# Palletizing robot for vehicle batteries

**Who needs it**
Builders of palletizing cells buy this as one unit and fit it into their own lines. It is a six-axis robot arm on its own floor stand, with a vacuum gripper for rows of batteries. It spares people the lifting.

**What it must do**
- Carry 150 kg at the tool flange, gripper included, centred 300 mm in front of the flange.
- Reach 3.20 m from the base axis to the wrist centre.
- Lift rows of up to 90 kg. Their tops are about 400 × 200 mm, with gaps, vents and handles.
- Keep the row from swinging in the turn, and lay a sheet between layers.
- Turn at least 300° about its base, at 90°/s or more.
- Stay up when power fails. A fitter must be able to free each joint singly.

**Limits**
- Floor stand within 1.7 × 1.35 m; complete unit under 2,200 kg.
- 2 million lifts before the first overhaul.
- Indoors, with dust and splashes: motors, circuit boards and wrist to IP67.
- 400 V three-phase, 2.8 kW on average.

**What it must fit**
- Eight M20 floor anchors.
- Tool flange to ISO 9409-1-160-11-M12, because builders change tools.
- A separate cabinet with servo drives of up to 21 A.
- 24 V, Profinet and air at 6 bar from the cell.

**Business**
- 1,500 a year.
- Cost at most €30,000, without the cabinet.
- We have machining, moulding, sheet metal, foundry, welding, painting and assembly shops. Suppliers cover forgings, extrusions, heat treatment, electronics, drives and standard parts.

## Design

## What 150 kg at 3.20 m does to the joints

The load sits 500 mm beyond the wrist centre: 200 mm to the flange and 300 mm more. With the shoulder 320 mm ahead of the base axis, its lever there is 3.38 m, so it puts 150 × 9.81 × 3.38 = 5.0 kNm on the shoulder. The arm's own weight raises that to about 14 kNm (estimate). The elbow sees 150 × 9.81 × 2.1 = 3.1 kNm from the load, and up to 5.7 kNm in all (estimate). The wrist sees 150 × 9.81 × 0.5 = 736 Nm.

A lower arm of 1,280 mm and a forearm of 1,592.5 mm, offset by 200 mm, give the reach: 320 + 1,280 × sin 85° + 1,605 = 3,200 mm.

## Choices that mass and price settle

| Question | Chosen | Rejected, and why |
|---|---|---|
| Shoulder balance | Spring cylinder behind the shoulder | A counterweight 0.8 m behind needs 9,600 / (9.81 × 0.8) = 1,220 kg and breaks the mass limit. With no balance, a reducer rated for 7 kNm would hold 14 |
| Springs | Three, nested | One spring in the same room needs 34 mm bar at about 820 N/mm²; the outer of three sees 590 (both uncorrected) |
| Links | Ductile iron castings | For equal stiffness aluminium needs about 2.4 times the wall, saves only some 8% of the mass, and costs far more per kilo |
| Wrist motors | In the wrist | Behind the elbow they would relieve it by 9.81 × (9.7 × 1.3 + 8.1 × 1.6) = 250 Nm, about 4%, but need long nested shafts and bevel gears |
| Gripping face | 60 cells, each with its own valve | One open chamber loses its vacuum at the first gap in the row |

## Balancing the shoulder

The springs have 86 N/mm together and are squeezed by 227 to 475 mm, so they pull 20 to 41 kN. The rod is pinned 240 mm from the shoulder axis. At +85° the effective lever is 235 mm, which gives 41 × 0.235 = 9.6 kNm. The frame closes this pull between the cylinder's trunnions and the shoulder, so it is one casting.

## Six drives

| Axis | Motor, ratio | Gravity to hold, Nm | Rated / peak, Nm |
|---|---|---|---|
| 1 | 8 kW, 180:1 | none | 3,140 / 7,840 |
| 2 | 8 kW, 236:1 | up to 6,500 after the balancer (estimate) | 7,000 / 17,500 |
| 3 | 8 kW, 236:1 | up to 5,720 (estimate) | 4,900 / 12,250 |
| 4 | 3 kW, 131:1 | 736 from the load | 1,170 / 3,300 |
| 5 | 3 kW, 171:1 | 736 from the load | 1,225 / 3,060 |
| 6 | 2 kW, 121:1 | 62 (row 70 mm off the axis) | 600 / 1,500 |

Motor 2 holds 36 × 236 × 0.85 = 7,220 Nm at the cabinet's 21 A. At 90°/s it turns at 15 × 236 = 3,540 rpm, under its limit of 3,600.

The cycloidal reducers are bought with main bearings and seals. The one on axis 1 is bought for a tilting moment of 24.5 kNm, against about 16.7 from gravity (estimate).

Motor 4 and its gearhead sit 180 mm beside the forearm's shaft, which keeps the shaft hollow for cables. An eccentric ring round the gearhead sets the gear mesh.

All seven gears are hobbed last in hardened and tempered 42CrMo4, then nitrided. No quench distorts them, so the cost of grinding flanks is saved. Axis 4 loads its flanks to about 800 N/mm², against about 1,000 allowed.

## Cables through joints that turn

The main harness rises through a fixed tube of 100 mm bore on axis 1, loops into the lower arm, crosses the elbow and runs inside the forearm. Motor 6's cables take up axis 5 in a coil.

The tool lines pass through the lower arm beside the harness. Beyond the elbow they run outside, where builders can change them. A hanging conduit of 1,370 mm winds round the forearm with axis 4, a free braid twists with axis 5, and a bought rotary joint crosses axis 6.

## Holding a row with gaps in it

Sixty cells of 8.36 cm² at −75 kPa hold 3.8 kN, four times the weight of 90 kg. Six zones each have an ejector with a non-return flap.

In the turn a paddle presses on the row's side with up to 120 N. At 290 mm below its hinge that is 35 Nm. The hinge's clamp swings with only 15 Nm, so it locks past centre, where it holds 200. Two folding arms with suction cups carry the layer sheet.

## What each family is made of

| Pieces | Material | Process, and what it asks |
|---|---|---|
| Base, frame, arm links, wrist, balancer housing | Ductile iron | Sand cast with cores, machined; reducer and bearing seats ground. Needs core openings and 3 mm of stock |
| Gear covers, cable cover, line dish | Aluminium A356 | Gravity die cast; drafted walls |
| Motor covers, six a robot | Aluminium A380 | Pressure die cast; 9,000 a year carry the moulds |
| Gears | 42CrMo4 | Turned, bored, hobbed, nitrided |
| Rod, pins, tool disc | 42CrMo4 | Turned |
| Cable tube, guide sleeve, support hub | C45 | Turned |
| Springs | Spring steel | Hot-coiled, peened and preset |
| Floor stand | Mostly S235 | Sawn sections and cut plate, welded; the base is shimmed flat |
| Covers, brackets | Steel, stainless or aluminium sheet | Laser cut, bent |
| Gripper | Mostly aluminium 6061 and 6063 | Sawn, cut, milled or turned |
| Gaskets, foam | NBR, foam | Die cut |

Motors, reducers, bearings, seals, valves and connectors are bought.

## Building and servicing it

Frame, reducer 1, base and cable tube form one unit that is bolted to the stand. Motor 1, the shoulder and the lower arm follow. The balancer is closed under a press, slid in from behind and pinned. The upper arm is built on a bench and hung on the lower arm, then the wrist goes on. Harness, covers and gripper come last.

A split grommet, reached through the forearm's side window, lets the wrist come off with its harness uncut. The gear rooms of axes 1 to 5 have oil plugs. Each motor has a spring-applied brake, and six sunk buttons release the brakes singly.

## Check against the brief

| Target | Verdict |
|---|---|
| 150 kg at the flange | Not shown for axis 2: up to 6,500 Nm of the motor's 7,220 and the reducer's 7,000 is too close for an estimate. The arm must be weighed, and the motor's heating over a cycle worked out. Axis 3's reducer exceeds its full-life rating when the forearm is level. Its mean torque over loaded and empty strokes must be worked out before release; if that passes 4,900 Nm, it needs a larger reducer, which makes the elbow heavier |
| 3.20 m | Met: 3,200 mm |
| 90 kg rows | Suction not shown yet: 3.8 kN with all cells covered, and half of them still hold twice the weight, but at full vacuum. Leakage at gaps and the pull of the turn must be worked out. Wrist load to be tested: the gripping face is 387 mm from the flange, so a full row puts the common centre beyond 300 mm. Its place and torques come first, with the gripper weighed: 60 kg budgeted plus 90 leaves nothing spare |
| Steady row, layer sheet | To be tested |
| 300° at 90°/s | Met: 340° at 100°/s |
| Power failure, single release | Missed for now: if power fails in mid-move, the brakes of axes 1 and 2 close together, and near −65° that may crack the frame (see below). Brakes and buttons fitted; holding to be tested. The buttons need the cabinet's 24 V, so builders must be asked to buffer it |
| 1.7 × 1.35 m | Met: 1.50 × 1.18 m |
| 2,200 kg | Met: 1,760 kg budgeted. Castings may bring it near 1,950; to be weighed |
| 2 million lifts | To be tested, once axis 3's mean torque and the springs are settled |
| IP67 | To be tested |
| 2.8 kW | To be tested |
| Anchors, flange, cabinet, cell supplies | First three met: eight 22 mm holes, eleven M12 on 160 mm, 21 A at most. Supplies open: the cell's air, bus and 24 V plug in on the turning frame, so the builder must lead them round axis 1. Builders must agree, or the inlets move to the base |
| €30,000, 1,500 a year | Not costed, and shop hours not worked out. Iron links, nitrided gears and steel springs serve it |

Still open:

- At +85° the springs stop 17 mm short of solid. Their stress range is then about 345 N/mm² of an allowable 380 (estimates), so peening and presetting are essential. For hot-coiled springs under changing load EN 13906-1 asks for 2 × 0.02 × 342 × 6.25 = 86 mm in the outer one, so cylinder and springs must become longer, and their life be worked out anew.
- The gripper meets the wrist at about 109° of axis 5. The bare wrist has 130°, so the controller must limit axis 5 and the cell's program must keep clear.
- At the ends of axis 4 the conduit bends tighter than is usual, and at the ends of axis 5 the tool lines twist more. Whether palletizing stays inside both must be worked out; if not, the lines must be longer.

An emergency stop of axes 1 and 2 together at −65° may pass the iron's yield in the skin of two frame fillets (estimate). A cracked frame could drop the arm, so both fillets must be strengthened before release. The stress in each at that stop has to be worked out first, since it sets the radius and the wall behind it. The model still has them unstrengthened.

design.py (build123d, millimetres) builds the pieces and their assembly, and ends with product, the parts list, where each made piece names the folder of its shop programs. Its other words: bodies: what moves as one, the first standing still; joins: how the copies of a body hold; joints: a tree, each at 0 in the pose drawn; loops: pins that close a linkage; couples: gears, screws, belts and cables; springs: their two ends; order: each copy with the way it comes from, and how far; show: about six seconds of the product at work; stands: false if it is held, hung or bolted down; mounted: what a wall, door or bench holds; yearly: how many are made in a year; spec: the ratings, loads, sizes and flows of such a product; drives: what moves each axis; tools: tool points with their payload; harnesses: wires and cables with their ends, holds and runs, cut to length. Part 1 of 6:

FILE: design.py
"""Six-axis industrial robot, 150 kg at 3.20 m, on its pedestal, with a vacuum gripper for batteries."""

from collections import namedtuple
from functools import cache
from math import acos, asin, atan2, cos, degrees, hypot, pi, radians, sin, tan

from build123d import *


X, Y, Z = Vector(1, 0, 0), Vector(0, 1, 0), Vector(0, 0, 1)

# Links
SHOULDER_X, SHOULDER_Z = 320, 780
LOWER_ARM = 1280
ELBOW_OFFSET = 200
FOREARM = 1592.5
FLANGE = 200
SHOULDER = Vector(SHOULDER_X, 0, SHOULDER_Z)
ELBOW = Vector(0, 0, LOWER_ARM)

# Axes 1 to 6: the angle as drawn and the travel, both from the zero pose, and degrees a second
POSE = {1: -22, 2: -43, 3: 55, 4: 0, 5: 80, 6: 10}
TRAVEL = {1: (-170, 170), 2: (-65, 85), 3: (-180, 70), 4: (-300, 300), 5: (-130, 130), 6: (-360, 360)}
SPEED = {1: 100, 2: 90, 3: 90, 4: 170, 5: 120, 6: 190}

# Spur gears and the ratios of the bought reducers
Gear = namedtuple("Gear", "module teeth width backlash", defaults=(0.06,))  # backlash: modules off each tooth
PINION_1, WHEEL_1 = Gear(3, 19, 34), Gear(3, 95, 30)
PINION_4, WHEEL_4 = Gear(4, 21, 44, 0.005), Gear(4, 69, 40, 0.005)  # as set: 0.04 on average, a minute of arc, and 0.02 where tightest
PINION_5, IDLER_5, WHEEL_5 = Gear(2, 38, 18), Gear(2, 86, 17), Gear(2, 80, 17)
# The teeth are hobbed last, in bar that is already hardened and tempered, and nitrided, so no quench moves them. A flank bears about
# 1,000 N/mm2; axis 4 puts 800 there, and axes 1 and 5 under 400. This takes the place of ground case-hardened teeth
DEDENDUM = 1.22  # in modules
RATIO = {1: 36, 2: 236, 3: 236, 4: 40, 5: 81, 6: 121}

# Shop sizes
STOCK = 3  # on the machined faces of castings
PLAY = 0.04  # off spigots and shafts that slide in
PILOT_PLAY = 0.2  # off pilots that centre no gear or bearing
FIT_PLAY = {1: 0.04, 2: 0.04, 3: 0.04, 4: 0.04, 5: 0.02, 6: 0.02}  # off each reducer's pilots, h6 in ground H6 bores
TIGHT = 0.03  # interference of keyed hubs
BEARING_TIGHT = 0.02  # interference of bearing rings
LEAD = 1  # lead-in chamfer
CUTTER_R = 10  # corners of milled pads
PITCH = {3: 0.5, 4: 0.7, 5: 0.8, 6: 1, 8: 1.25, 10: 1.5, 12: 1.75, 16: 2, 20: 2.5, 24: 3}
CLEAR = {3: 3.4, 4: 4.5, 5: 5.5, 6: 6.6, 8: 9, 10: 11, 12: 13.5, 16: 17.5, 24: 28}
HEAD = {3: 5.5, 4: 7, 5: 8.5, 6: 10, 8: 13, 10: 16, 12: 18, 16: 24}  # ISO 4762
HEX_KEY = {3: 2.5, 4: 3, 5: 4, 6: 5, 8: 6, 10: 8, 12: 10, 16: 14}
TOOLING_D = 6.6  # holes by which castings are screwed to the fixture
CORD, GROOVE_W, GROOVE_DEEP = 3, 4, 2.3  # O-rings
GASKET_SET = 0.8  # what a flat gasket of 1 mm is squeezed to
PLUG_M, PLUG_PITCH, PLUG_FACE = 12, 1.5, 22  # DIN 908 oil plugs, and the face for their sealing ring
SPOT_DEEP = 2  # of a spot face in cast skin
ZERO_D = 8  # a gauge pin passes a reamed hole in both links of an axis only in the calibration pose
Damper = namedtuple("Damper", "long wide thick span grip")  # a stop pad on two sunk screws
OVERRUN = 1  # degrees from the end of an axis's travel to its stop

# Machined features. "way" points out of the metal, toward the spindle.
# Seat: a round or ring-shaped face at "at", cleared to "high" above it. Pad: the same, rectangular.
# A fine seat is ground to size, in one holding with the others on its axis.
Seat = namedtuple("Seat", "name at way d high inner cored lead fine", defaults=(0, False, 0, False))
Pad = namedtuple("Pad", "name at way wide long high")
Slot = namedtuple("Slot", "name at way wide long high")  # with round ends
Bevel = namedtuple("Bevel", "name start end way thick side")  # a corner cut off through the work, to the right (1) or left of a line at half its thickness
Holes = namedtuple("Holes", "name points way d depth kind pitch", defaults=("drill", None))
Sheet = namedtuple("Sheet", "t corners holes bends windows", defaults=((), (), ()))


class Bearing(namedtuple("Bearing", "bore d wide")):
    """A bearing, bush or seal, and the diameters that its rings are pressed to."""

    @property
    def journal(self):
        return self.bore + BEARING_TIGHT * (0.6 if self.bore < 30 else 1)

    @property
    def seat(self):
        return self.d - BEARING_TIGHT


# ---------------------------------------------------------------- sketching and features


def centres(a, b):
    """Centre distance of two gears."""
    return a.module * (a.teeth + b.teeth) / 2


def polar(r, angle):
    return r * cos(radians(angle)), r * sin(radians(angle))


def facing(at, way):
    """The plane at a point whose normal is way."""
    return Plane(at, x_dir=Y if abs(way.X) > 0.9 else X, z_dir=way)


def on(at, way, turn=0):
    return facing(at, way).location * Rot(0, 0, turn)


def evenly(count, first=0):
    return tuple(first + 360 * k / count for k in range(count))


def ring(at, way, circle, angles):
    """Points of a bolt circle."""
    return [facing(at, way).from_local_coords(polar(circle / 2, a)) for a in angles]


def grid(at, way, wide, long):
    """The four corners of a rectangle."""
    return [facing(at, way).from_local_coords((u * wide / 2, v * long / 2)) for u in (-1, 1) for v in (-1, 1)]


def oblong(x0, x1, y0, y1, r=0):
    return [(x0, y0, r), (x1, y0, r), (x1, y1, r), (x0, y1, r)]


def link(hub, tip, long):
    """Corners of a tapered link with round ends of these radii, from the origin along y."""
    lean = asin((hub - tip) / long)
    wide, narrow = hub * tan(pi / 4 + lean / 2), tip * tan(pi / 4 - lean / 2)
    return [(-wide, -hub, hub - 0.5), (wide, -hub, hub - 0.5), (narrow, long + tip, tip - 0.5), (-narrow, long + tip, tip - 0.5)]


def chain(arcs):
    """A face bounded by arcs (start, middle, end) or single points, joined by straight lines."""
    edges = []
    for arc, after in zip(arcs, arcs[1:] + arcs[:1]):
        if len(arc) == 3:
            edges.append(Edge.make_three_point_arc(*arc))
        if (after[0] - arc[-1]).length > 1e-6:
            edges.append(Edge.make_line(arc[-1], after[0]))
    return Face(Wire(edges))


def outline(corners):
    """A polygon whose corners (x, y, radius) may be rounded."""
    points, arcs = [Vector(c[0], c[1]) for c in corners], []
    for k, (p, corner) in enumerate(zip(points, corners)):
        r = corner[2] if len(corner) > 2 else 0
        if not r:
            arcs.append((p,))
            continue
        a, b = (points[k - 1] - p).normalized(), (points[(k + 1) % len(points)] - p).normalized()
        half = acos(a.dot(b)) / 2
        arcs.append((p + a * r / tan(half), p + (a + b).normalized() * (r / sin(half) - r), p + b * r / tan(half)))
    return chain(arcs)


def belt(*circles, inset=0):
    """The outline that runs anticlockwise round circles (x, y, radius); a negative radius is a hollow."""
    circles = [(Vector(x, y), r - inset) for x, y, r in circles]
    normals = []
    for (p, r), (q, s) in zip(circles, circles[1:] + circles[:1]):
        normals.append(degrees(atan2((q - p).Y, (q - p).X) - acos((r - s) / (q - p).length)))
    arcs = []
    for k, (p, r) in enumerate(circles):
        sweep = (normals[k] - normals[k - 1]) % 360 - (360 if r < 0 else 0)
        arcs.append(tuple(p + Vector(polar(r, normals[k - 1] + sweep * f)) for f in (0, 0.5, 1)))
    return chain(arcs)


def level(way, height):
    """The sketch plane across X (y, z), Y (x, z) or Z (x, y)."""
    return Plane.YZ.offset(height) if way == X else Plane.XZ.offset(-height) if way == Y else Plane.XY.offset(height)


def slab(face, way, start, end, draft=0, edge=0, heel=0):
    """An extrusion from start to end, drafted toward its end; edge and heel round its end and its start."""
    face = level(way, start) * face
    solid = extrude(face, abs(end - start), dir=way * (end - start), mode=Mode.PRIVATE).solid()
    if draft:
        walls = [f for f in solid.faces() if abs(f.normal_at().dot(way)) < 0.5]
        solid = solid.draft(walls, Plane(way * start, z_dir=way * (end - start)), draft)
    for height, r in ((end, edge), (start, heel)):
        if r:
            solid = solid.fillet(r, [e for e in solid.edges() if abs(e.center().dot(way) - height) < 1e-3])
    return solid


def block(x0, x1, y0, y1, z0, z1, r=0):
    return slab(outline(oblong(x0, x1, y0, y1, r)), Z, z0, z1)


def turned(profile, at=(0, 0, 0), way=Z):
    """A body of revolution from corners (radius, height, fillet)."""
    return on(at, way) * Solid.revolve(Plane.XZ * outline(profile), 360, Axis.Z)


def rod(d, start, end, at=(0, 0, 0), way=Z, bore=0):
    return turned(oblong(bore / 2, d / 2, start, end), at, way)


def lofted(way, sections, ruled=False):
    """A smooth body through sections (height, face)."""
    return Solid.make_loft([(level(way, h) * face).outer_wire() for h, face in sections], ruled)


def stepped(outside, inside=(), lead=LEAD):
    """A turned profile from steps (diameter, from, to), with a lead-in on every outer corner."""
    points = [(d / 2, z) for d, *ends in outside for z in ends]
    points += [(d / 2, z) for d, *ends in inside or [(0, outside[0][1], outside[-1][2])] for z in ends][::-1]
    profile = []
    for k, p in enumerate(map(Vector, points)):
        a, b = Vector(points[k - 1]) - p, Vector(points[(k + 1) % len(points)]) - p
        c = min(lead, 0.4 * a.length, 0.4 * b.length)
        cut = p.X > 0 and a.cross(b).Z < 0
        profile += [(q.X, q.Y) for q in ((p + a.normalized() * c, p + b.normalized() * c) if cut else (p,))]
    return profile


def grow(body, solid, r=0):
    """Adds a solid to the body, and fillets the seam."""
    add(solid)
    if r:
        fillet(body.edges(Select.NEW), r)


def take(*solids):
    if solids:
        add(solids, mode=Mode.SUBTRACT)


def drilling(holes):
    """The drill's diameter, and how deep that diameter goes."""
    if holes.kind == "tap":
        pitch = holes.pitch or PITCH[holes.d]
        return round(holes.d - pitch + 0.01, 1), holes.depth + 2 * pitch
    return holes.d - 0.2 * (holes.kind == "ream"), holes.depth


def cutters(feature):
    """The solids that a machined feature takes away."""
    f = feature
    if isinstance(f, Pad):
        return [on(f.at, f.way) * block(-f.wide / 2, f.wide / 2, -f.long / 2, f.long / 2, 0, f.high, CUTTER_R)]
    if isinstance(f, Slot):
        return [on(f.at, f.way) * slab(belt(*((0, s * (f.long - f.wide) / 2, f.wide / 2) for s in (-1, 1))), Z, 0, f.high)]
    if isinstance(f, Bevel):
        run = Vector(f.end) - Vector(f.start)
        return [Plane(f.start, x_dir=run, z_dir=f.way * f.side) * block(0, run.length, -run.length, 0, -f.thick, f.thick)]
    if isinstance(f, Seat):
        mouth = [(f.d / 2, f.high - f.lead), (f.d / 2 + f.lead, f.high)] if f.lead else [(f.d / 2, f.high)]
        return [turned([(f.inner / 2, 0), (f.d / 2, 0), *mouth, (f.inner / 2, f.high)], f.at, f.way)]
    d, deep = drilling(f)
    point = 0 if f.kind == "flat" else d / 2 * tan(radians(31 if f.name in ("tooling", "drain way") or f.kind == "ream" else 20))
    pilot = [(d / 2, -deep), (d / 2, -f.depth)] if f.kind == "tap" else []
    hole = turned([(0, -deep - point), *pilot, (f.d / 2, -f.depth), (f.d / 2, 0), (0, 0)])
    return [on(p, f.way) * hole for p in f.points]


def machine(*features):
    for pad in (f for f in features if isinstance(f, Pad)):
        take(*cutters(pad))
    for kind in (Slot, Bevel, Seat, Holes):
        take(*(solid for f in features if isinstance(f, kind) for solid in cutters(f)))


def cast(skin, rooms, features):
    """A casting: its skin, less its cores, machined."""
    with BuildPart() as casting:
        add(skin)
        take(*rooms)
        machine(*features)
    return casting.part


def lathed(profile, *features):
    with BuildPart() as piece:
        with BuildSketch(Plane.XZ):
            add(outline(profile))
        revolve(axis=Axis.Z)
        machine(*features)
    return piece.part


def bend_zone(sheet, angle):
    """Inner radius, k factor and allowance of a bend."""
    r, k = 1.5 * sheet.t, 0.43
    return r, k, radians(abs(angle)) * (r + k * sheet.t)


def blank(sheet):
    """The flat pattern."""
    holes = [Wire.make_circle(d / 2, Plane((x, y, 0))) for x, y, d in sheet.holes]
    return Face(outline(sheet.corners).outer_wire(), holes + [outline(w).outer_wire() for w in sheet.windows])


def after_bends(sheet, count):
    """Where the flat pattern lies beyond so many bends (y at which it starts, angle)."""
    place = Location()
    for y, angle in sheet.bends[:count]:
        r, _, allowance = bend_zone(sheet, angle)
        z = sheet.t + r if angle > 0 else -r
        place = place * Pos(0, y, z) * Rot(angle, 0, 0) * Pos(0, -y - allowance, -z)
    return place


def folded(sheet):
    """A laser-cut sheet, bent along lines parallel to x."""
    flat, start, far = slab(blank(sheet), Z, 0, sheet.t), -2000, 2000
    with BuildPart() as piece:
        for k, (y, angle) in enumerate([*sheet.bends, (far, 0)]):
            leg = (flat & block(-far, far, start, y, -1, sheet.t + 1)).solid()
            add(after_bends(sheet, k) * leg)
            if angle:
                r, _, allowance = bend_zone(sheet, angle)
                hinge = Axis((0, y, sheet.t + r if angle > 0 else -r), X * angle)
                add(after_bends(sheet, k) * Solid.revolve(leg.faces().sort_by(Axis.Y)[-1], abs(angle), hinge))
                start = y + allowance
    return piece.part


def tip_d(gear):
    return gear.module * (gear.teeth + 2)


def tooth_gaps(gear, start):
    """The ring that the hob takes from a blank: 20 degree involute teeth, one of them on +x."""
    pitch_r = gear.module * gear.teeth / 2
    base, root, tip = pitch_r * cos(radians(20)), pitch_r - DEDENDUM * gear.module, pitch_r + 1.1 * gear.module

    def half(r):
        involute = [tan(a) - a for a in (radians(20), acos(min(base / r, 1)))]
        return degrees((pi / 2 - gear.backlash) / gear.teeth + involute[0] - involute[1])

    def swept(s):
        """Radius and angle of the fillet that the hob's corner leaves as it rolls out by s."""
        corner = gear.module * (pi / 4 - DEDENDUM * tan(radians(20)) + gear.backlash / 2)
        return hypot(root, s), 180 / gear.teeth - degrees(atan2(s, root) + (corner - s) / pitch_r)

    *heel, (foot, _) = (swept(f * (pitch_r - root) / tan(radians(20))) for f in (0, 0.25, 0.5, 0.75, 1))
    flank, edges = [(r, half(r)) for r in (foot + (tip - foot) * f for f in (0, 0.15, 0.4, 0.7, 1))], []
    for a in evenly(gear.teeth):
        for side in (-1, 1):
            for curve in (heel + flank[:1], flank):
                edges.append(Edge.make_spline([Vector(polar(r, a + side * b)) for r, b in curve]))
        edges.append(Edge.make_line(polar(tip, a - half(tip)), polar(tip, a + half(tip))))
        floor = (heel[0][1], 180 / gear.teeth, 360 / gear.teeth - heel[0][1])
        edges.append(Edge.make_three_point_arc(*(polar(root, a + b) for b in floor)))
    return slab(Face(Wire.make_circle(tip + 5), [Wire(edges)]), Z, start, start + gear.width)


KEYS = {22: (6, 2.5), 32: (10, 3), 45: (14, 3.5), 105: (28, 6)}  # DIN 6885: shaft, and the key's width and height above it
END_WASHER = {22: Bearing(9, 28, 3), 32: Bearing(13, 37, 3), 45: Bearing(13, 56, 5)}  # by shaft; a screw draws it on the gear


def shaft_thread(d, at, way):
    """The tapped centre hole of a shaft end, to DIN 332."""
    m = END_WASHER[d].bore - 1
    return Holes("shaft end", [at], way, m, 2 * m + 3, "tap")


def key(d, start, end, play=0):
    """A parallel key on +x, or with play its keyway."""
    wide, proud = KEYS[d]
    return block(0, d / 2 + proud + play, -wide / 2, wide / 2, start, end)


def geared(profile, gear, start, keyed=0, features=()):
    with BuildPart() as wheel:
        add(turned(profile))
        take(tooth_gaps(gear, start))
        if keyed:
            take(key(keyed, -200, 200, 0.3))
        machine(*features)
    return wheel.part


def unit(solids, hollows=(), features=()):
    """A bought part, drawn to its catalogue sizes."""
    with BuildPart() as piece:
        for solid in solids:
            add(solid)
        take(*hollows)
        machine(*features)
    return piece.part


def hexagon(across, start, end):
    return slab(outline([polar(across / 2 / cos(pi / 6), a) for a in evenly(6)]), Z, start, end)


def oil_holes(points, way, depth):
    return Holes("oil plugs", points, way, PLUG_M, depth, "tap", PLUG_PITCH)


def spot_faces(points, way, d=PLUG_FACE, high=SPOT_DEEP):
    """Flat seats, square to their threads, cleared to "high" above them."""
    return Holes("spot faces", [Vector(p) + way * high for p in points], way, d, high, "flat")


def zero_hole(at, way, depth):
    return Holes("calibration", [at], way, ZERO_D, depth, "ream")


def damper_holes(damper, seat):
    return Holes("damper", [seat.from_local_coords((s * damper.span / 2, 0)) for s in (-1, 1)], seat.z_dir, 6, 12, "tap")


# ---------------------------------------------------------------- motors and reducers, bought

# Flange on z = 0, shaft toward -z, cable outlet on +x
Motor = namedtuple("Motor", "side corner circle m flange spigot shaft reach stack brake box")
MAIN_MOTOR = Motor(180, 232, 200, 12, 18, 130, 32, 60, 195, 62, 56)
WRIST_MOTOR = Motor(120, 154, 135, 8, 12, 95, 22, 45, 100, 48, 56)
DISC_MOTOR = WRIST_MOTOR._replace(stack=90, box=0)
OUTLET_D, GLAND_SCREWS = 30, (36, 44)
SPIGOT_H, SHAFT_SHOULDER = 4, 5.5  # a pinion is drawn against the shoulder, and runs clear of the spigot
SOCKETS_6 = Vector(DISC_MOTOR.side / 2, 0, 95)  # in the side of motor 6, on axis 5
CARRIER_THREADS = Holes("cable carrier", [SOCKETS_6 + Vector(0, y, -17) for y in (-7, 7)], X, 4, 8, "tap")


def motor_length(m):
    return m.flange + m.stack + m.brake + m.box


def box_r(m):
    return m.side / 2 - 12


def outlet(m):
    return Vector(m.side / 2, 0, motor_length(m) - m.box / 2)


def motor_section(m):
    """A square with a flute down each corner for the screws."""
    a, b = m.side / 2, round(m.circle / 2 * cos(pi / 4) - HEAD[m.m] / 2 - 3)
    corners = [(Vector(x, y).rotate(Axis.Z, t), r) for t in evenly(4) for x, y, r in ((a, b, 6), (b, b, 9), (b, a, 6))]
    return outline([(p.X, p.Y, r) for p, r in corners])


def motor_holes(m, at, way, turn=0):
    return Holes("motor screws", ring(at, way, m.circle, evenly(4, 45 + turn)), way, m.m, 1.5 * m.m + 3, "tap")


def cover_holes(m, at, way):
    return Holes("cover screws", grid(at, way, 0.45 * m.side, m.side - 14), way, 5, 10, "tap")


def gland_cover_holes(m):
    return Holes("gland cover", grid(outlet(m), X, *GLAND_SCREWS[::-1]), X, 4, 9, "tap")


def groove(bore, z, way):
    return rod(bore + 2 * GROOVE_W, 0, GROOVE_DEEP, (0, 0, z), way, bore)


def make_motor_housing(m):
    end, shield, r = motor_length(m), m.flange + m.stack, box_r(m)
    with BuildPart() as housing:
        add(block(-m.side / 2, m.side / 2, -m.side / 2, m.side / 2, 0, m.flange))
        add(rod(m.corner, 0, m.flange), mode=Mode.INTERSECT)
        add(turned(stepped([(m.spigot - PLAY, -SPIGOT_H, 2)], lead=0.5)))
        add(slab(motor_section(m), Z, m.flange, end))
        take(rod(m.shaft + 3.1, -SPIGOT_H, shield), groove(m.spigot + 5, 0, Z))
        take(rod(2 * r, m.flange + 4, shield - 10), rod(2 * r - 8, shield, shield + m.brake - 5))
        machine(Holes("flange", ring((0, 0, m.flange), Z, m.circle, evenly(4, 45)), Z, CLEAR[m.m], m.flange))
        if m.box:
            take(rod(2 * r, end - m.box, end), groove(2 * r + 4, end, -Z), rod(OUTLET_D, -20, 0, outlet(m), X))
            add(block(-r - 1, 18 - r, -24, 24, end - m.box, end - 16))  # socket block
            machine(cover_holes(m, (0, 0, end), Z), gland_cover_holes(m))
        else:
            machine(CARRIER_THREADS)
    return housing.part


def make_motor_winding(m):
    r, start, end = box_r(m), m.flange + 6, m.flange + m.stack - 12
    return unit([rod(2 * r, start + 14, end - 14, bore=r + 10), rod(2 * r - 12, start, end, bore=r + 16)])


def make_motor_brake(m):
    z, d = m.flange + m.stack, 2 * box_r(m) - 8
    return unit([rod(d, z, z + m.brake - 22, bore=m.shaft + 8)], [rod(d - 14, z + 16, z + 21)])


def make_resolver(m):
    z = m.flange + m.stack + m.brake - 5
    return unit([rod(52, z - 14, z, bore=31)])


def make_motor_rotor(m):
    """Shaft with its key, magnets, brake disc and resolver rotor."""
    shield, r = m.flange + m.stack, box_r(m)
    shaft = [turned(stepped([(m.shaft, -m.reach, -SHAFT_SHOULDER), (m.shaft + 3, -SHAFT_SHOULDER, shield + 21)], lead=0.3))]
    shaft += [key(m.shaft, 3 - m.reach, -10), rod(r + 8, m.flange + 20, shield - 26)]
    shaft += [rod(2 * r - 26, shield + 16.2, shield + 20.8), rod(30, shield + 20, shield + m.brake - 7)]
    return unit(shaft, features=[shaft_thread(m.shaft, Z * -m.reach, -Z)])


COVER_RIM, COVER_HIGH, COVER_WALL = 4, 11, 3


def motor_cover_skin(m):
    with BuildPart() as skin:
        add(slab(motor_section(m), Z, 0, COVER_RIM, draft=3, edge=1))
        grow(skin, turned([(0, 1), (box_r(m) + 2, 1), (box_r(m) - 4, COVER_HIGH, 4), (0, COVER_HIGH)]), 1.5)
    return skin.part


def motor_cover_room(m):
    top = COVER_HIGH - COVER_WALL
    return turned([(0, -1), (box_r(m) - 1, -1), (box_r(m) - 6, top, 2), (0, top)])


def motor_cover_holes(m):
    return cover_holes(m, (0, 0, COVER_RIM), Z)._replace(d=CLEAR[5], depth=COVER_RIM + 1, kind="drill")


def make_motor_cover(m):
    return cast(motor_cover_skin(m), [motor_cover_room(m)], [motor_cover_holes(m)])


GLAND_M = 25
MAIN_GLAND_D, WRIST_GLAND_D = 20, 13.5
GLAND_HOLES = [(p.X, p.Y, CLEAR[4]) for p in grid((0, 0, 0), Z, *GLAND_SCREWS[::-1])]
GLAND_COVER = Sheet(4, oblong(-29, 29, -25, 25, 6), [*GLAND_HOLES, (0, 0, 20)])
GLAND_GASKET = Sheet(1, GLAND_COVER.corners, [*GLAND_HOLES, (0, 0, OUTLET_D)])
GLAND_THREAD = Holes("gland", [(0, 0, GLAND_COVER.t)], Z, GLAND_M, 8, "tap", 1.5)


def make_gland_cover():
    return cast(folded(GLAND_COVER), [], [GLAND_THREAD])


def make_gland(bore):
    dome = turned([(0, 4), (14, 4), (14, 24, 4), (0, 24)])
    return unit([rod(GLAND_M, -6, 0), hexagon(29, 0, 5), dome], [rod(bore, 10, 24), rod(20.5, -6, 10)])


# Two-stage cycloidal units with their own main bearings. The flange's back is z = 0, the output faces +z.
Reducer = namedtuple("Reducer", "d circle count m back deep thick front nose face core out_circle out_angles out_m")
GROUPED = tuple(a + 12 * k for a in evenly(6, 30) for k in (-1.5, -0.5, 0.5, 1.5))
REDUCER = {
    1: Reducer(476, 450, 24, 12, 416, 40, 30, 416, 88, 98, 380, 300, evenly(18), 16),
    2: Reducer(440, 404, 32, 12, 360, 70, 30, 360, 52, 60, 320, 280, GROUPED, 16),
    3: Reducer(370, 340, 24, 12, 296, 55, 25, 306, 49, 57, 270, 240, GROUPED, 12),
    4: Reducer(200, 180, 12, 8, 152, 50, 15, 150, 25, 29, 120, None, (), None),  # with a keyed output shaft
    5: Reducer(222, 206, 16, 8, 182, 13, 16, 182, 56, 67, 150, 122, evenly(16), 10),
    6: Reducer(200, 180, 12, 8, 158, 50, 15, 150, 25, 29, 120, 74, evenly(10), 10),
}
HOLLOW_D, SLEEVE_D, SLEEVE_CIRCLE = 114, 156, 135
SHAFT_4_D, SHAFT_4_END = 45, REDUCER[4].face + PINION_4.width - 1
SHAFT_5_SHOULDER = -REDUCER[5].deep - 2
SHAFT_5_END = SHAFT_5_SHOULDER - WHEEL_5.width + 0.5
DRAIN_Y = 115  # of the oil way through carrier 1
SHAFT_THREADS = {4: shaft_thread(SHAFT_4_D, Z * SHAFT_4_END, Z), 5: shaft_thread(WRIST_MOTOR.shaft, Z * SHAFT_5_END, -Z)}
CASE_SEAL = {1: 421, 2: 365, 3: 301, 4: 161, 5: 185, 6: 161}  # bores of the O-rings under the flanges
INPUT_D = {1: SLEEVE_D, 2: 50, 3: 50, 4: 36, 5: 36, 6: 36}
MOTOR = {1: MAIN_MOTOR, 2: MAIN_MOTOR, 3: MAIN_MOTOR, 4: WRIST_MOTOR, 5: WRIST_MOTOR, 6: DISC_MOTOR}
SLEEVE_HOLES = Holes("centre wheel", ring((0, 0, -53), -Z, SLEEVE_CIRCLE, evenly(8)), -Z, 8, 18, "tap")


def case_holes(axis, at, way):
    r = REDUCER[axis]
    first = 0 if axis == 4 else 180 / r.count  # no screw lies under the teeth of wheel 4
    return Holes(f"reducer {axis}", ring(at, way, r.circle, evenly(r.count, first)), way, r.m, 2 * r.m + 1, "tap")


def carrier_holes(axis, at, way, depth, kind="drill"):
    r = REDUCER[axis]
    d = r.out_m if kind == "tap" else HEAD[r.out_m] + 2 if kind == "flat" else CLEAR[r.out_m]
    return Holes(f"carrier {axis}", ring(at, way, r.out_circle, r.out_angles), way, d, depth, kind)


def carrier_threads(axis):
    if axis == 4:
        return SHAFT_THREADS[4]
    return carrier_holes(axis, (0, 0, REDUCER[axis].face), Z, 2 * REDUCER[axis].out_m, "tap")


def make_reducer_case(axis):
    r = REDUCER[axis]
    outside = [(r.back - FIT_PLAY[axis], -r.deep, 0), (r.d, 0, r.thick), (r.front - FIT_PLAY[axis], r.thick, r.nose)]
    inside = [(r.core + 0.06, -r.deep, 2), (r.core + 12, 2, r.thick), (r.core + 0.06, r.thick, r.nose)]
    features = [case_holes(axis, (0, 0, r.thick), Z)._replace(d=CLEAR[r.m], depth=r.thick, kind="flat")]
    if axis in (4, 6):  # gearheads, with a flange for the motor
        inside[:1] = [(WRIST_MOTOR.spigot, -r.deep, 6 - r.deep), (r.core + 0.06, 6 - r.deep, 2)]
        features.append(motor_holes(WRIST_MOTOR, (0, 0, -r.deep), -Z))
    seal = [groove(CASE_SEAL[5] - 1, r.thick, -Z) if axis == 5 else groove(CASE_SEAL[axis] - 1, 0, Z)]
    return unit([turned(stepped(outside, inside))], seal, features)


def make_reducer_carrier(axis):
    r = REDUCER[axis]
    back, through = (8 if axis in (4, 6) else 1) - r.deep, axis in (1, 5)
    body = [turned(stepped([(r.core - PLAY, back, 2.05), (r.core + 10, 2.05, r.thick - 0.05), (r.core - FIT_PLAY[axis], r.thick - 0.05, r.face)]))]
    body += [turned(stepped([(SHAFT_4_D, r.face - 2, SHAFT_4_END)])), key(SHAFT_4_D, r.face + 1, SHAFT_4_END - 2)] if axis == 4 else []
    hollows = [rod(INPUT_D[axis] + 0.1, back, 30 if through else 4), rod(INPUT_D[axis] + 7, -1.05, 3.05)]
    hollows += [rod(HOLLOW_D, 0, r.face), rod(12, back, r.face, Y * -DRAIN_Y)] if axis == 1 else []
    if axis == 5:  # bolted through from the gear side
        return unit(body, hollows, [carrier_holes(5, (0, 0, back), -Z, 11, "flat"), carrier_holes(5, (0, 0, back), -Z, r.face - back + 1)])
    return unit(body, hollows, [carrier_threads(axis)])


def make_reducer_input(axis):
    r, d, m = REDUCER[axis], INPUT_D[axis], MOTOR[axis]
    collar = rod(d + 6, -1, 3)
    if axis == 1:
        return unit([turned(stepped([(d - PLAY, -53, 29)])), collar], [rod(HOLLOW_D, -53, 29)], [SLEEVE_HOLES])
    if axis == 5:
        shaft = [rod(m.shaft, SHAFT_5_END, SHAFT_5_SHOULDER), key(m.shaft, SHAFT_5_END + 0.5, SHAFT_5_SHOULDER)]
        return unit([rod(d, SHAFT_5_SHOULDER, 29), collar, *shaft], features=[SHAFT_THREADS[5]])
    back = 6 - r.deep if axis in (4, 6) else -r.deep - 20
    return unit([rod(d, back, 3), collar], [rod(m.shaft + 0.02, back, -3), key(m.shaft, back, -3, 0.3)])


# ---------------------------------------------------------------- base

BASE_FRONT, BASE_REAR, BASE_HALF, FOOT_T = 360, -644, 360, 34
NECK_R, NECK_TOP, BASE_FLOOR, FLOOR_T = 260, 205, 110, 26
BOX_HALF, BOX_TOP, BOX_END = 150, 95, BASE_REAR + 4
STOP_R = 318
CABLE_TUBE_D = 110
BOLT_CIRCLE, GUIDE_PIN_D = 800, 20
BOLT_ANGLES = [a + b for a in evenly(4, 45) for b in (-7.5, 7.5)]
BASE_CLAMP = Vector(-440, 0, 26)
CLAMP_SPAN = 44  # between the screws of a cable clamp
RISER_D, TRUNK_D, TUBE_BUNDLE_D, LINES_D = 34, 31, 19, 22  # bores of the cable clamps
BOX_ROOM, BOX_WINDOW = oblong(BOX_END + 16, -400, -123, 123, 12), oblong(-123, 123, 18, 78, 8)
BOX_WAY, BOX_WAY_D = Vector(-400, 0, BASE_CLAMP.Z + RISER_D / 2 + 7), 44  # through the wall that shuts the box
CARRIER_SEAL, SUMP_DEEP = 261, 2  # bore of the O-ring under carrier 1
DRAIN_AT, DRAIN_M = Vector(0, 294, BASE_FLOOR - FLOOR_T / 2 - 1), 16
# Protective bond: a stud for each wire, on faces that are masked from the paint.
# On the pad in the box: the incoming earth, and the straps to connector plate and cover. On the foot: the strap to the pedestal.
EARTH_PAD, BOND_PILLAR, LUG_T = Vector(-520, -88, 26), 10, 1
BOX_BONDS = [EARTH_PAD + X * x for x in (0, -30, 30)]
FOOT_BOND, PEDESTAL_BOND, COVER_BOND = Vector(-330, 190, FOOT_T), Vector(-350, 350, 0), (-450, -60)
ZERO_1_R, ZERO_1_ANGLE = 271, 210
ZERO_1 = Vector(polar(ZERO_1_R, ZERO_1_ANGLE))

BASE_BOLTS = Holes("foundation bolts", ring((0, 0, FOOT_T), Z, BOLT_CIRCLE, BOLT_ANGLES), Z, CLEAR[24], FOOT_T + 0.5)
GUIDE_HOLES = Holes("guide pins", ring((0, 0, 0), -Z, BOLT_CIRCLE, (45, 225)), -Z, GUIDE_PIN_D, 22, "ream")
BASE_CARRIER = carrier_holes(1, (0, 0, BASE_FLOOR - FLOOR_T), -Z, FLOOR_T + 5)
CABLE_TUBE_HOLES = Holes("cable tube", ring((0, 0, BASE_FLOOR - FLOOR_T), -Z, 134, evenly(4, 45)), -Z, 6, 13, "tap")
BASE_COVER_SCREWS = [(x, y) for x in (-632, -510, -388) for y in (-136, 0, 136) if y or x != -510]
BASE_COVER_HOLES = Holes("base cover", [(*p, BOX_TOP) for p in BASE_COVER_SCREWS], Z, 6, 11, "tap")
CONNECTOR_HOLES = Holes("connector plate", [p for size in ((272, 40), (100, 76)) for p in grid((BOX_END, 0, 48), -X, *size)], -X, 6, 11, "tap")


def clamp_holes(at, way, across):
    return Holes("cable clamp", [Vector(at) + across * (s * CLAMP_SPAN / 2) for s in (-1, 1)], way, 6, 14, "tap")


def zero_lug(start, end):
    """Axis 1's calibration lug, on base and frame."""
    return Rot(0, 0, ZERO_1_ANGLE) * slab(outline(oblong(NECK_R - 14, ZERO_1_R + 10, -13, 13, 5)), Z, start, end, edge=3)


BASE_TOOLING = [Holes("tooling", grid((0, 0, FOOT_T + 2), Z, wide, 644), Z, TOOLING_D, FOOT_T + 7) for wide in (240, 390)]
BASE_UNDER = [
    Pad("foundation face", (-140, 0, 0), -Z, 1040, 760, STOCK),
    Seat("screw face", (0, 0, BASE_FLOOR - FLOOR_T), -Z, 340, STOCK, 90),
    Seat("O-ring seat", (0, 0, BASE_FLOOR - FLOOR_T + GROOVE_DEEP), -Z, CABLE_TUBE_D + 2 * GROOVE_W, GROOVE_DEEP, 76),
    BASE_CARRIER,
    CABLE_TUBE_HOLES,
    GUIDE_HOLES,
]
BASE_ABOVE = [
    Seat("rim", (0, 0, NECK_TOP), Z, 2 * ZERO_1_R + 30, STOCK, 470),
    Seat("floor", (0, 0, BASE_FLOOR + 4), Z, 420, STOCK, 90),
    Seat("carrier register", (0, 0, BASE_FLOOR), Z, REDUCER[1].core, 4, 90, lead=LEAD, fine=True),
    Seat("O-ring groove", (0, 0, BASE_FLOOR - GROOVE_DEEP), Z, CARRIER_SEAL - 1 + 2 * GROOVE_W, GROOVE_DEEP, CARRIER_SEAL - 1),
    Seat("sump", (0, 0, BASE_FLOOR - SUMP_DEEP), Z, 250, SUMP_DEEP, 90),
    Seat("cable tube bore", (0, 0, BASE_FLOOR - FLOOR_T - 1), Z, CABLE_TUBE_D, FLOOR_T + 1, 64, True),
    Pad("cover face", (-512, 0, BOX_TOP), Z, 290, 330, STOCK),
    Pad("clamp pad", BASE_CLAMP, Z, 44, 84, STOCK),
    Pad("earth pad", EARTH_PAD, Z, 100, 36, STOCK),
    Pad("connector face", (BOX_END - 11, 0, -0.5), Z, 22, 340, BOX_TOP + 1),
    Holes("spot faces", [p + Z * 4 for p in BASE_BOLTS.points], Z, 50, 4, "flat"),
    BASE_BOLTS,
    BASE_COVER_HOLES,
    clamp_holes(BASE_CLAMP, Z, Y),
    spot_faces([FOOT_BOND], Z),
    Holes("earth studs", [*BOX_BONDS, FOOT_BOND], Z, 6, 12, "tap"),
    Holes("drain", [(0, DRAIN_Y, BASE_FLOOR - SUMP_DEEP)], Z, 8, FLOOR_T / 2 - SUMP_DEEP),
    zero_hole(ZERO_1 + Z * NECK_TOP, Z, 16),
]
BASE_SIDE = [spot_faces([DRAIN_AT], Y, 32, STOCK)]
BASE_JIG = [CONNECTOR_HOLES, oil_holes([DRAIN_AT], Y, 16)._replace(d=DRAIN_M), Holes("drain way", [DRAIN_AT], Y, 13.5, DRAIN_AT.Y - DRAIN_Y + 5)]


@cache
def base_skin():
    a, b = BASE_HALF, BASE_HALF - 100
    foot = [(a, -b), (a, b), (b, a), (-b, a), (-a, b), (-a, -b), (-b, -a), (b, -a)]
    band, top = NECK_TOP - 32, NECK_TOP + STOCK
    neck = [(0, 20), (312, 20), (274, 52, 30), (269, 122, 10), (NECK_R + 2, 134, 10), (NECK_R + 1, band), (NECK_R - 3, band + 2), (NECK_R - 3, top), (0, top)]
    with BuildPart() as skin:
        add(slab(outline([(*p, 50) for p in foot]), Z, -STOCK, FOOT_T + 2, draft=3, edge=6))
        grow(skin, turned(neck), 10)
        boss = slab(outline(oblong(230, 296, -26, 26, 14)), Z, 10, 118, draft=4, edge=5)
        add([Rot(0, 0, a) * boss for a in evenly(16) if abs(a - 180) > 30])
        add([Rot(0, 0, a) * slab(outline(oblong(230, 298, -42, 42, 20)), Z, 10, 136, draft=4, edge=10) for a in (90, 270)])
        add(rod(28, -20, STOCK, DRAIN_AT, Y))
        add(zero_lug(top, band - 6))
        add(slab(outline([(240, 10), (BASE_FRONT - 4, 10), (BASE_FRONT - 6, 44, 10), (290, 112, 10), (240, 112)]), Y, -12, 12))
        add(slab(outline(oblong(BOX_END - STOCK, -200, -BOX_HALF + 1, BOX_HALF - 1, 8)), Z, -STOCK, BOX_TOP + STOCK))
        add(slab(outline(oblong(-STOP_R - 26, -240, -27, 27, 10)), Z, 80, 162, draft=2, edge=5))  # stop lug
    return skin.part


@cache
def base_rooms():
    floor, ceiling = BASE_FLOOR + 4 + STOCK, BASE_FLOOR - FLOOR_T - STOCK
    well = turned([(0, floor), (202, floor), (208, floor - 10, 4), (240, floor - 10, 8), (244, NECK_TOP + 40), (0, NECK_TOP + 40)])
    with BuildPart() as under:
        add(turned([(0, -40), (258, -40), (246, ceiling + 6, 20), (168, ceiling + 6, 4), (163, ceiling), (0, ceiling)]))
        add(rod(CABLE_TUBE_D - 2 * STOCK, 0, floor + 10))
        add(well)
        add([Rot(0, 0, a) * slab(outline(oblong(200, 338, -178, 178, 30)), Z, -40, 20, edge=6) for a in (0, 90, 270)])
        add(slab(outline(oblong(-110, 110, 10, ceiling - 1, 12)), X, BOX_WAY.X + 20, -200))
        add(slab(outline(BOX_ROOM), Z, BOX_TOP + 40, 9, edge=6))
        add(slab(outline(BOX_WINDOW), X, BASE_REAR - 40, BOX_END + 30))
        add(rod(BOX_WAY_D, -5, 25, BOX_WAY, X))
        take(rod(28, 160, 270, Z * DRAIN_AT.Z, Y))  # rib round the drain
        take(slab(outline(oblong(BASE_CLAMP.X - 15, BASE_CLAMP.X + 15, -34, 34, 6)), Z, 0, BASE_CLAMP.Z + STOCK, draft=2))
        take(Pos(EARTH_PAD.X, EARTH_PAD.Y) * slab(outline(oblong(-44, 44, -12, 12, 6)), Z, 0, EARTH_PAD.Z + STOCK, draft=2))
    return [under.part]


def make_base():
    return cast(base_skin(), base_rooms(), BASE_TOOLING + BASE_UNDER + BASE_ABOVE + BASE_SIDE + BASE_JIG)


BASE_COVER = Sheet(3, oblong(BASE_REAR, -374, -148, 148, 6), [(x, y, CLEAR[6]) for x, y, _ in BASE_COVER_HOLES.points])
BASE_GASKET = Sheet(1, oblong(BOX_END, -374, -148, 148, 6), BASE_COVER.holes, windows=[BOX_ROOM])
SOCKET_Z, POWER_Y, SIGNAL_Y, EARTH_Y = 47, -10, 85, -100
POWER_SCREWS = grid((0, 0, 0), Z, 130, 35)  # heavy-duty bulkhead housing, size 24 B
CONNECTOR_PLATE = Sheet(
    3,
    oblong(-148, 148, 2, BOX_TOP - 0.5, 4),
    [(p.Y, p.Z, CLEAR[6]) for p in CONNECTOR_HOLES.points]
    + [(POWER_Y + p.X, SOCKET_Z + p.Y, CLEAR[4]) for p in POWER_SCREWS]
    + [(SIGNAL_Y, SOCKET_Z, 20.4)],
    windows=[oblong(POWER_Y - 56, POWER_Y + 56, SOCKET_Z - 18, SOCKET_Z + 18, 3)],
)
CONNECTOR_GASKET = Sheet(1, CONNECTOR_PLATE.corners, CONNECTOR_PLATE.holes[: len(CONNECTOR_HOLES.points)], windows=[BOX_WINDOW])
EARTH_PILLAR = 26
POWER_THREADS = Holes("flange", POWER_SCREWS, -Z, 4, 8, "tap")


def make_power_socket():
    housing = [block(-70, 70, -22, 22, 0, 8, 4), block(-60, 60, -21, 21, 8, 29, 5), block(-54, 54, -17, 17, -14, 0, 3)]
    return unit(housing, [block(-55, 55, -17, 17, 14, 29, 3)], [POWER_THREADS])


def make_socket_nut():
    return unit([hexagon(25, 0, 4)], [rod(20, 0, 4)])


def make_signal_socket():
    return unit([hexagon(27, 0, 4), rod(23, 4, 22), rod(20, -12, 0)], [rod(19, 10, 22)])


CABLE_TUBE = stepped([(150, 0, 6), (CABLE_TUBE_D - PILOT_PLAY, 6, 249)], [(100, 0, 249)], lead=1.5)
CABLE_TUBE_FLANGE = Holes("flange", ring((0, 0, 0), -Z, 134, evenly(4, 45)), -Z, CLEAR[6], 7)
WHEEL_1_BLANK = stepped([(tip_d(WHEEL_1), 0, WHEEL_1.width)], [(SLEEVE_D, 0, 5), (HOLLOW_D, 5, 19), (230, 19, WHEEL_1.width)], 0.5)
WHEEL_1_HOLES = Holes("sleeve screws", ring((0, 0, 19), Z, SLEEVE_CIRCLE, evenly(8)), Z, CLEAR[8], 15)
PINION_1_HUB, PINION_1_SEAT = 47 - SHAFT_SHOULDER, MAIN_MOTOR.reach + 1 - SHAFT_SHOULDER
PINION_1_LONG = PINION_1_HUB + PINION_1.width
PINION_1_BLANK = stepped([(46, 0, PINION_1_HUB), (tip_d(PINION_1), PINION_1_HUB, PINION_1_LONG)], [(MAIN_MOTOR.shaft - TIGHT, 0, PINION_1_SEAT), (38, PINION_1_SEAT, PINION_1_LONG)], 0.5)


def make_cable_tube():
    return lathed(CABLE_TUBE, CABLE_TUBE_FLANGE)


def make_wheel_1():
    return geared(WHEEL_1_BLANK, WHEEL_1, 0, features=[WHEEL_1_HOLES])


def make_pinion_1():
    return geared(PINION_1_BLANK, PINION_1, PINION_1_HUB, MAIN_MOTOR.shaft)


# ---------------------------------------------------------------- pedestal

PLATE_T, BEAM_H, BEAM_W, BEAM_WALL, SHOE_T = 40, 220, 100, 6, 12
PEDESTAL = SHOE_T + BEAM_H + PLATE_T
BEAM_REAR, BEAM_FRONT, BEAM_Y, PLATE_HALF = -1010, 330, 470, 480
PLATE_REAR, PLATE_FRONT = -380, 490
CROSS_BEAMS, SHOES = (-900, -150, 150), (-880, 200)
# The plate is not faced after welding: the base is shimmed flat to 0.3 on it
PEDESTAL_PLATE = Sheet(PLATE_T, oblong(PLATE_REAR, PLATE_FRONT, -PLATE_HALF, PLATE_HALF, 10))
GUIDE_PIN_SHANK = 12
LIFTING_HOLES = [Holes("lifting eyes", [(x, s * PLATE_HALF, PLATE_T / 2) for x in (-132, 132)], Y * s, 24, 40, "tap") for s in (-1, 1)]
PEDESTAL_HOLES = [
    Holes("foundation bolts", ring((0, 0, PLATE_T), Z, BOLT_CIRCLE, BOLT_ANGLES), Z, 24, PLATE_T + 7, "tap"),
    Holes("guide pins", [p + Z * PLATE_T for p in GUIDE_HOLES.points], Z, GUIDE_PIN_SHANK, 14, "ream"),
    Holes("earth stud", [PEDESTAL_BOND + Z * PLATE_T], Z, 6, 12, "tap"),
]
BEAM_STRAP, BEAM_STRAP_X = Sheet(10, oblong(-32, 32, SHOE_T + 8, PEDESTAL + 8, 3)), -328
BEAM_CAP = Sheet(6, oblong(-BEAM_W / 2, BEAM_W / 2, -BEAM_H / 2, BEAM_H / 2 - 1, 12))
SHOE = Sheet(SHOE_T, oblong(-100, 100, -70, 120, 10), [(x, 88, 22) for x in (-60, 60)])
Section = namedtuple("Section", "wide high wall long")
LONG_BEAM = Section(BEAM_W, BEAM_H, BEAM_WALL, BEAM_FRONT - BEAM_REAR)
CROSS_BEAM = Section(BEAM_W, 180, BEAM_WALL, 2 * BEAM_Y - BEAM_W)
DECK_RAIL = Section(60, PLATE_T, 4, PLATE_REAR - BEAM_REAR)


def make_pedestal_plate():
    return cast(folded(PEDESTAL_PLATE), [], LIFTING_HOLES + PEDESTAL_HOLES)


def make_guide_pin(relieved=False, d=GUIDE_PIN_D, shank_d=GUIDE_PIN_SHANK, head=15, tail=9):
    """A locating pin to DIN 6321; the relieved one bears only along y."""
    r, shank = (d - PLAY) / 2, (shank_d + BEARING_TIGHT) / 2
    pin = turned([(0, -tail), (shank - 0.5, -tail), (shank, 1 - tail), (shank, 0), (r, 0), (r, 0.6 * head), (0.84 * r, head), (0, head)])
    flats = [Rot(0, 0, a) * block(0.35 * d, d, -d, d, 0, head) for a in (30, 150, 210, 330)]
    return unit([pin], flats if relieved else [])


def make_beam(s):
    with BuildPart() as beam:
        with BuildSketch(Plane.YZ):
            RectangleRounded(s.wide, s.high, 2 * s.wall)
            RectangleRounded(s.wide - 2 * s.wall, s.high - 2 * s.wall, s.wall, mode=Mode.SUBTRACT)
        extrude(amount=s.long)
    return beam.part


# ---------------------------------------------------------------- frame

FRAME_UNDER, GEAR_ROOF, DECK, MOTOR_1_Z = NECK_TOP + 3, 307, 324, 335
CHEEK_Y, CHEEK_BACK, CHEEK_R = 35, 135, 250
LEG_REAR, LEG_POCKET, LEG_KNEE, FOOT_FILLET = 84, 102, 600, 10  # the leg's rear post lies between its rear face and its pocket
BUTTRESS = [(100, 300), (236, 300), (100, LEG_KNEE)]  # y, z; it carries the post over the gear room's roof to the turntable's wall
FULL_WALL_ANGLE = 15  # toward the leg's front the gear room has no undercut
MOTOR_1_ANGLE = 110
MOTOR_1_AT = Vector(*polar(centres(PINION_1, WHEEL_1), MOTOR_1_ANGLE), MOTOR_1_Z)
TRUNNION = Vector(-380, -165, 585)
BLOCK_OFF, BLOCK_DROP, BLOCK_SPAN = 213, 65, 124
BLOCK_SEATS = [TRUNNION + Vector(0, s * BLOCK_OFF, -BLOCK_DROP) for s in (-1, 1)]
BRACKET_Y = -406
RECESS = Vector(-330, 172, 420)  # middle of the board recess's mouth
RECESS_W, RECESS_H, RECESS_FLOOR = 262, 136, 78
BOARD_AT = Vector(-405, RECESS_FLOOR - 2, RECESS.Z)  # on spot faces, which set the buttons' height
BOARD_W, BOARD_H, BOARD_SCREWS = 90, 120, (76, 104)
RECESS_WAYS = [(Vector(-232, 22, 388), 32), (Vector(-232, 22, 440), 18)]
HORN, HORN_WAY = Vector(140, -250, 462), Vector(cos(radians(52)), 0, sin(radians(52)))
SHOULDER_DAMPER, ELBOW_DAMPER = Damper(66, 54, 20, 40, 7), Damper(70, 36, 20, 44, 7)
DAMPER_2_R, DAMPER_2_Y, LUG_2_ANGLES = 266, -3, (25, 39)  # the lower arm's lug carries a pad at each end
ZERO_2 = (Z * 254).rotate(Axis.Y, 32) + Y * CHEEK_Y
STOP_PIN_D, STOP_BOSS_Z = 48, 292
OIL_1 = [(-82, -215, DECK - 1), (-165, -60, DECK - 1)]  # the coupling stands at the rim, beside the balancer's lowest line
OIL_2 = [SHOULDER + Vector(0, CHEEK_BACK - STOCK - SPOT_DEEP, s * 145) for s in (-1, 1)]

CASE_1 = case_holes(1, (0, 0, FRAME_UNDER), -Z)
CASE_2 = case_holes(2, SHOULDER + Y * CHEEK_Y, -Y)
MOTOR_1_HOLES = motor_holes(MAIN_MOTOR, MOTOR_1_AT, Z)
MOTOR_2_HOLES = motor_holes(MAIN_MOTOR, SHOULDER + Y * CHEEK_BACK, Y)
BLOCK_HOLES = Holes("bearing blocks", [p + X * (s * BLOCK_SPAN / 2) for p in BLOCK_SEATS for s in (-1, 1)], Z, 16, 38, "tap")
DOWEL_SLEEVE = Bearing(16.5, 20, 24)  # they take the balancer's pull of up to 41 kN
SLEEVE_SEATS = [p - Z * (DOWEL_SLEEVE.wide / 2) for p in BLOCK_HOLES.points[1:3]]  # round one screw of each block, which lines itself up on its bearing

BRACKET_HOLES = Holes("line bracket", [(x + dx, BRACKET_Y, z) for x, z in ((-400, 502), (-368, 442)) for dx in (0, 55)], -Y, 8, 16, "tap")
WELL_HOLES = Holes("well bracket", [(-92, y, DECK + 4) for y in (-20, 20)], Z, 6, 12, "tap")
DECK_CLAMP_HOLES = clamp_holes((-85, -78, DECK), Z, Y)._replace(depth=10.5)
RECESS_SCREWS = [(62.5 * k, z) for k in range(-2, 3) for z in (-76, 76)] + [(x, 0) for x in (-138, 138)]
RECESS_HOLES = Holes("recess cover", [RECESS + Vector(x, 0, z) for x, z in RECESS_SCREWS], Y, 6, 13, "tap")
BOARD_HOLES = Holes("board posts", grid(BOARD_AT, Y, *BOARD_SCREWS), Y, 4, 9, "tap")
HORN_HOLES = clamp_holes(HORN, -Y, HORN_WAY.cross(Y))
STOP_SCREW = Holes("stop pin screw", [(STOP_R + 56, 0, STOP_BOSS_Z + 20)], X, 10, 38, "tap")

FRAME_BELOW = [
    Seat("reducer 1 face", (0, 0, FRAME_UNDER), -Z, 2 * ZERO_1_R + 30, STOCK, 400),
    Seat("reducer 1 bore", (0, 0, FRAME_UNDER + 43), -Z, REDUCER[1].back, 43, 370, True, LEAD, fine=True),
    Seat("stop pin face", (STOP_R, 0, STOP_BOSS_Z), -Z, 62, 14),
    Seat("stop pin bore", (STOP_R, 0, STOP_BOSS_Z + 50), -Z, STOP_PIN_D, 50, lead=LEAD),
    CASE_1,
    zero_hole(ZERO_1 + Z * FRAME_UNDER, -Z, 24),
]
FRAME_ABOVE = [
    Pad("motor 1 face", MOTOR_1_AT, Z, 190, 184, STOCK),
    Seat("motor 1 bore", MOTOR_1_AT - Z * 36, Z, MAIN_MOTOR.spigot, 36, 84, True, LEAD),
    Seat("seal bore", (0, 0, DECK - 8), Z, 130, 12, 84, True, LEAD),
    MOTOR_1_HOLES,
    spot_faces(OIL_1, Z, 46, 30),
    *(Pad("block seat", p, Z, 200, 76, STOCK) for p in BLOCK_SEATS),
    *(Seat("dowel sleeve", p, Z, DOWEL_SLEEVE.d, DOWEL_SLEEVE.wide / 2) for p in SLEEVE_SEATS),
    BLOCK_HOLES,
]
FRAME_RIGHT = [
    Seat("reducer 2 face", SHOULDER + Y * CHEEK_Y, -Y, 452, STOCK, 340),
    Seat("reducer 2 bore", SHOULDER + Y * (CHEEK_Y + 72), -Y, REDUCER[2].back, 72, 314, True, LEAD, fine=True),
    Seat("motor 2 bore", SHOULDER + Y * (CHEEK_BACK + 4), -Y, MAIN_MOTOR.spigot, 30, 84, True, fine=True),
    Seat("calibration face", SHOULDER + ZERO_2, -Y, 36, STOCK),
    CASE_2,
    zero_hole(SHOULDER + ZERO_2, -Y, 39),
]
FRAME_OUTER = [
    Pad("bracket face", (-356, BRACKET_Y, 470), -Y, 170, 130, STOCK),
    Seat("horn face", HORN, -Y, 96, STOCK),
    BRACKET_HOLES,
    HORN_HOLES,
]
FRAME_LEFT = [
    Seat("motor 2 face", SHOULDER + Y * CHEEK_BACK, Y, 252, STOCK, 110),
    Pad("recess face", RECESS, Y, RECESS_W + 60, RECESS_H + 60, STOCK),
    MOTOR_2_HOLES,
    spot_faces(OIL_2, Y),
    RECESS_HOLES,
    Holes("post faces", [p + Y * 2 for p in BOARD_HOLES.points], Y, 9, 2, "flat"),
]
FRAME_JIG = [
    oil_holes(OIL_1, Z, 26),
    oil_holes(OIL_2, Y, 27),
    WELL_HOLES,
    DECK_CLAMP_HOLES,
    BOARD_HOLES,
    STOP_SCREW,
    *(Holes("cable way", [p], -Y, d, 58) for p, d in RECESS_WAYS[1:]),
]

# The flange climbs from the turntable's rim to a knee, and from there to the front stop of axis 2.
# Rows: x; y of its right and left edge; z of its top; its depth at the edges and in the middle
FLANGE_RAMP = [(-76, -240, 236, 222, 13, 15), (16, -284, 270, 256, 15, 24), (108, -278, 262, 290, 16, 34), (200, -230, 234, 324, 17, 42), (295, -150, 198, 359, 19, 44)]
FLANGE_RISE = [FLANGE_RAMP[-1], (362, -108, 170, 449, 25, 52), (430, -66, 132, 540, 44, 66), (498, -38, 92, 631, 82, 94), (566, -33, 58, 722, 124, 130)]
# Rows: x for the arm, z for the horn, then the circles that each section runs round
RIGHT_ARM = [(-30, (-214, 250), (-220, 292)), (-105, (-196, 244), (-246, 326)), (-180, (-168, 246), (-290, 380)), (-250, (-256, 322), (-360, 456)), (-320, (-356, 416), (-378, 492))]
HORN_ROWS = [(310, (0, -206), (104, -176), 25), (380, (66, -218), (122, -206), 20), (455, (118, -228), (150, -226), 15)]


def damper_2_seat(side, turn=0):
    """The lug's rear (0) or front (1) end, seen from axis 2, with the arm turned so far."""
    return Plane(Rot(0, LUG_2_ANGLES[side] + turn, 0) * Plane((0, DAMPER_2_Y, DAMPER_2_R), x_dir=Z, z_dir=X * (2 * side - 1)).location)


def stop_2(side):
    """Where the lug's rear (0) or front (1) end stands as its damper meets the frame."""
    return Pos(SHOULDER) * Rot(0, LUG_2_ANGLES[side] + TRAVEL[2][side] + (2 * side - 1) * OVERRUN, 0)


def rear_abutment():
    pad = SHOULDER_DAMPER
    corners = [(pad.thick, 231), (pad.thick, DAMPER_2_R + pad.long / 2 + 3, 3), (pad.thick + 32, DAMPER_2_R + pad.long / 2, 16), (135, 190), (80, 218)]
    return stop_2(0) * slab(outline([(-u, *rest) for u, *rest in corners]), Y, CHEEK_Y + 40, DAMPER_2_Y - pad.wide / 2 - 3, edge=2.5, heel=2.5)


def flange_section(x, right, left, top, edge, belly):
    return x, outline([(right, top, 3), (right, top - edge, 3), ((right + left) / 2, top - belly, (left - right) * 1.5), (left, top - edge, 3), (left, top, 3)])
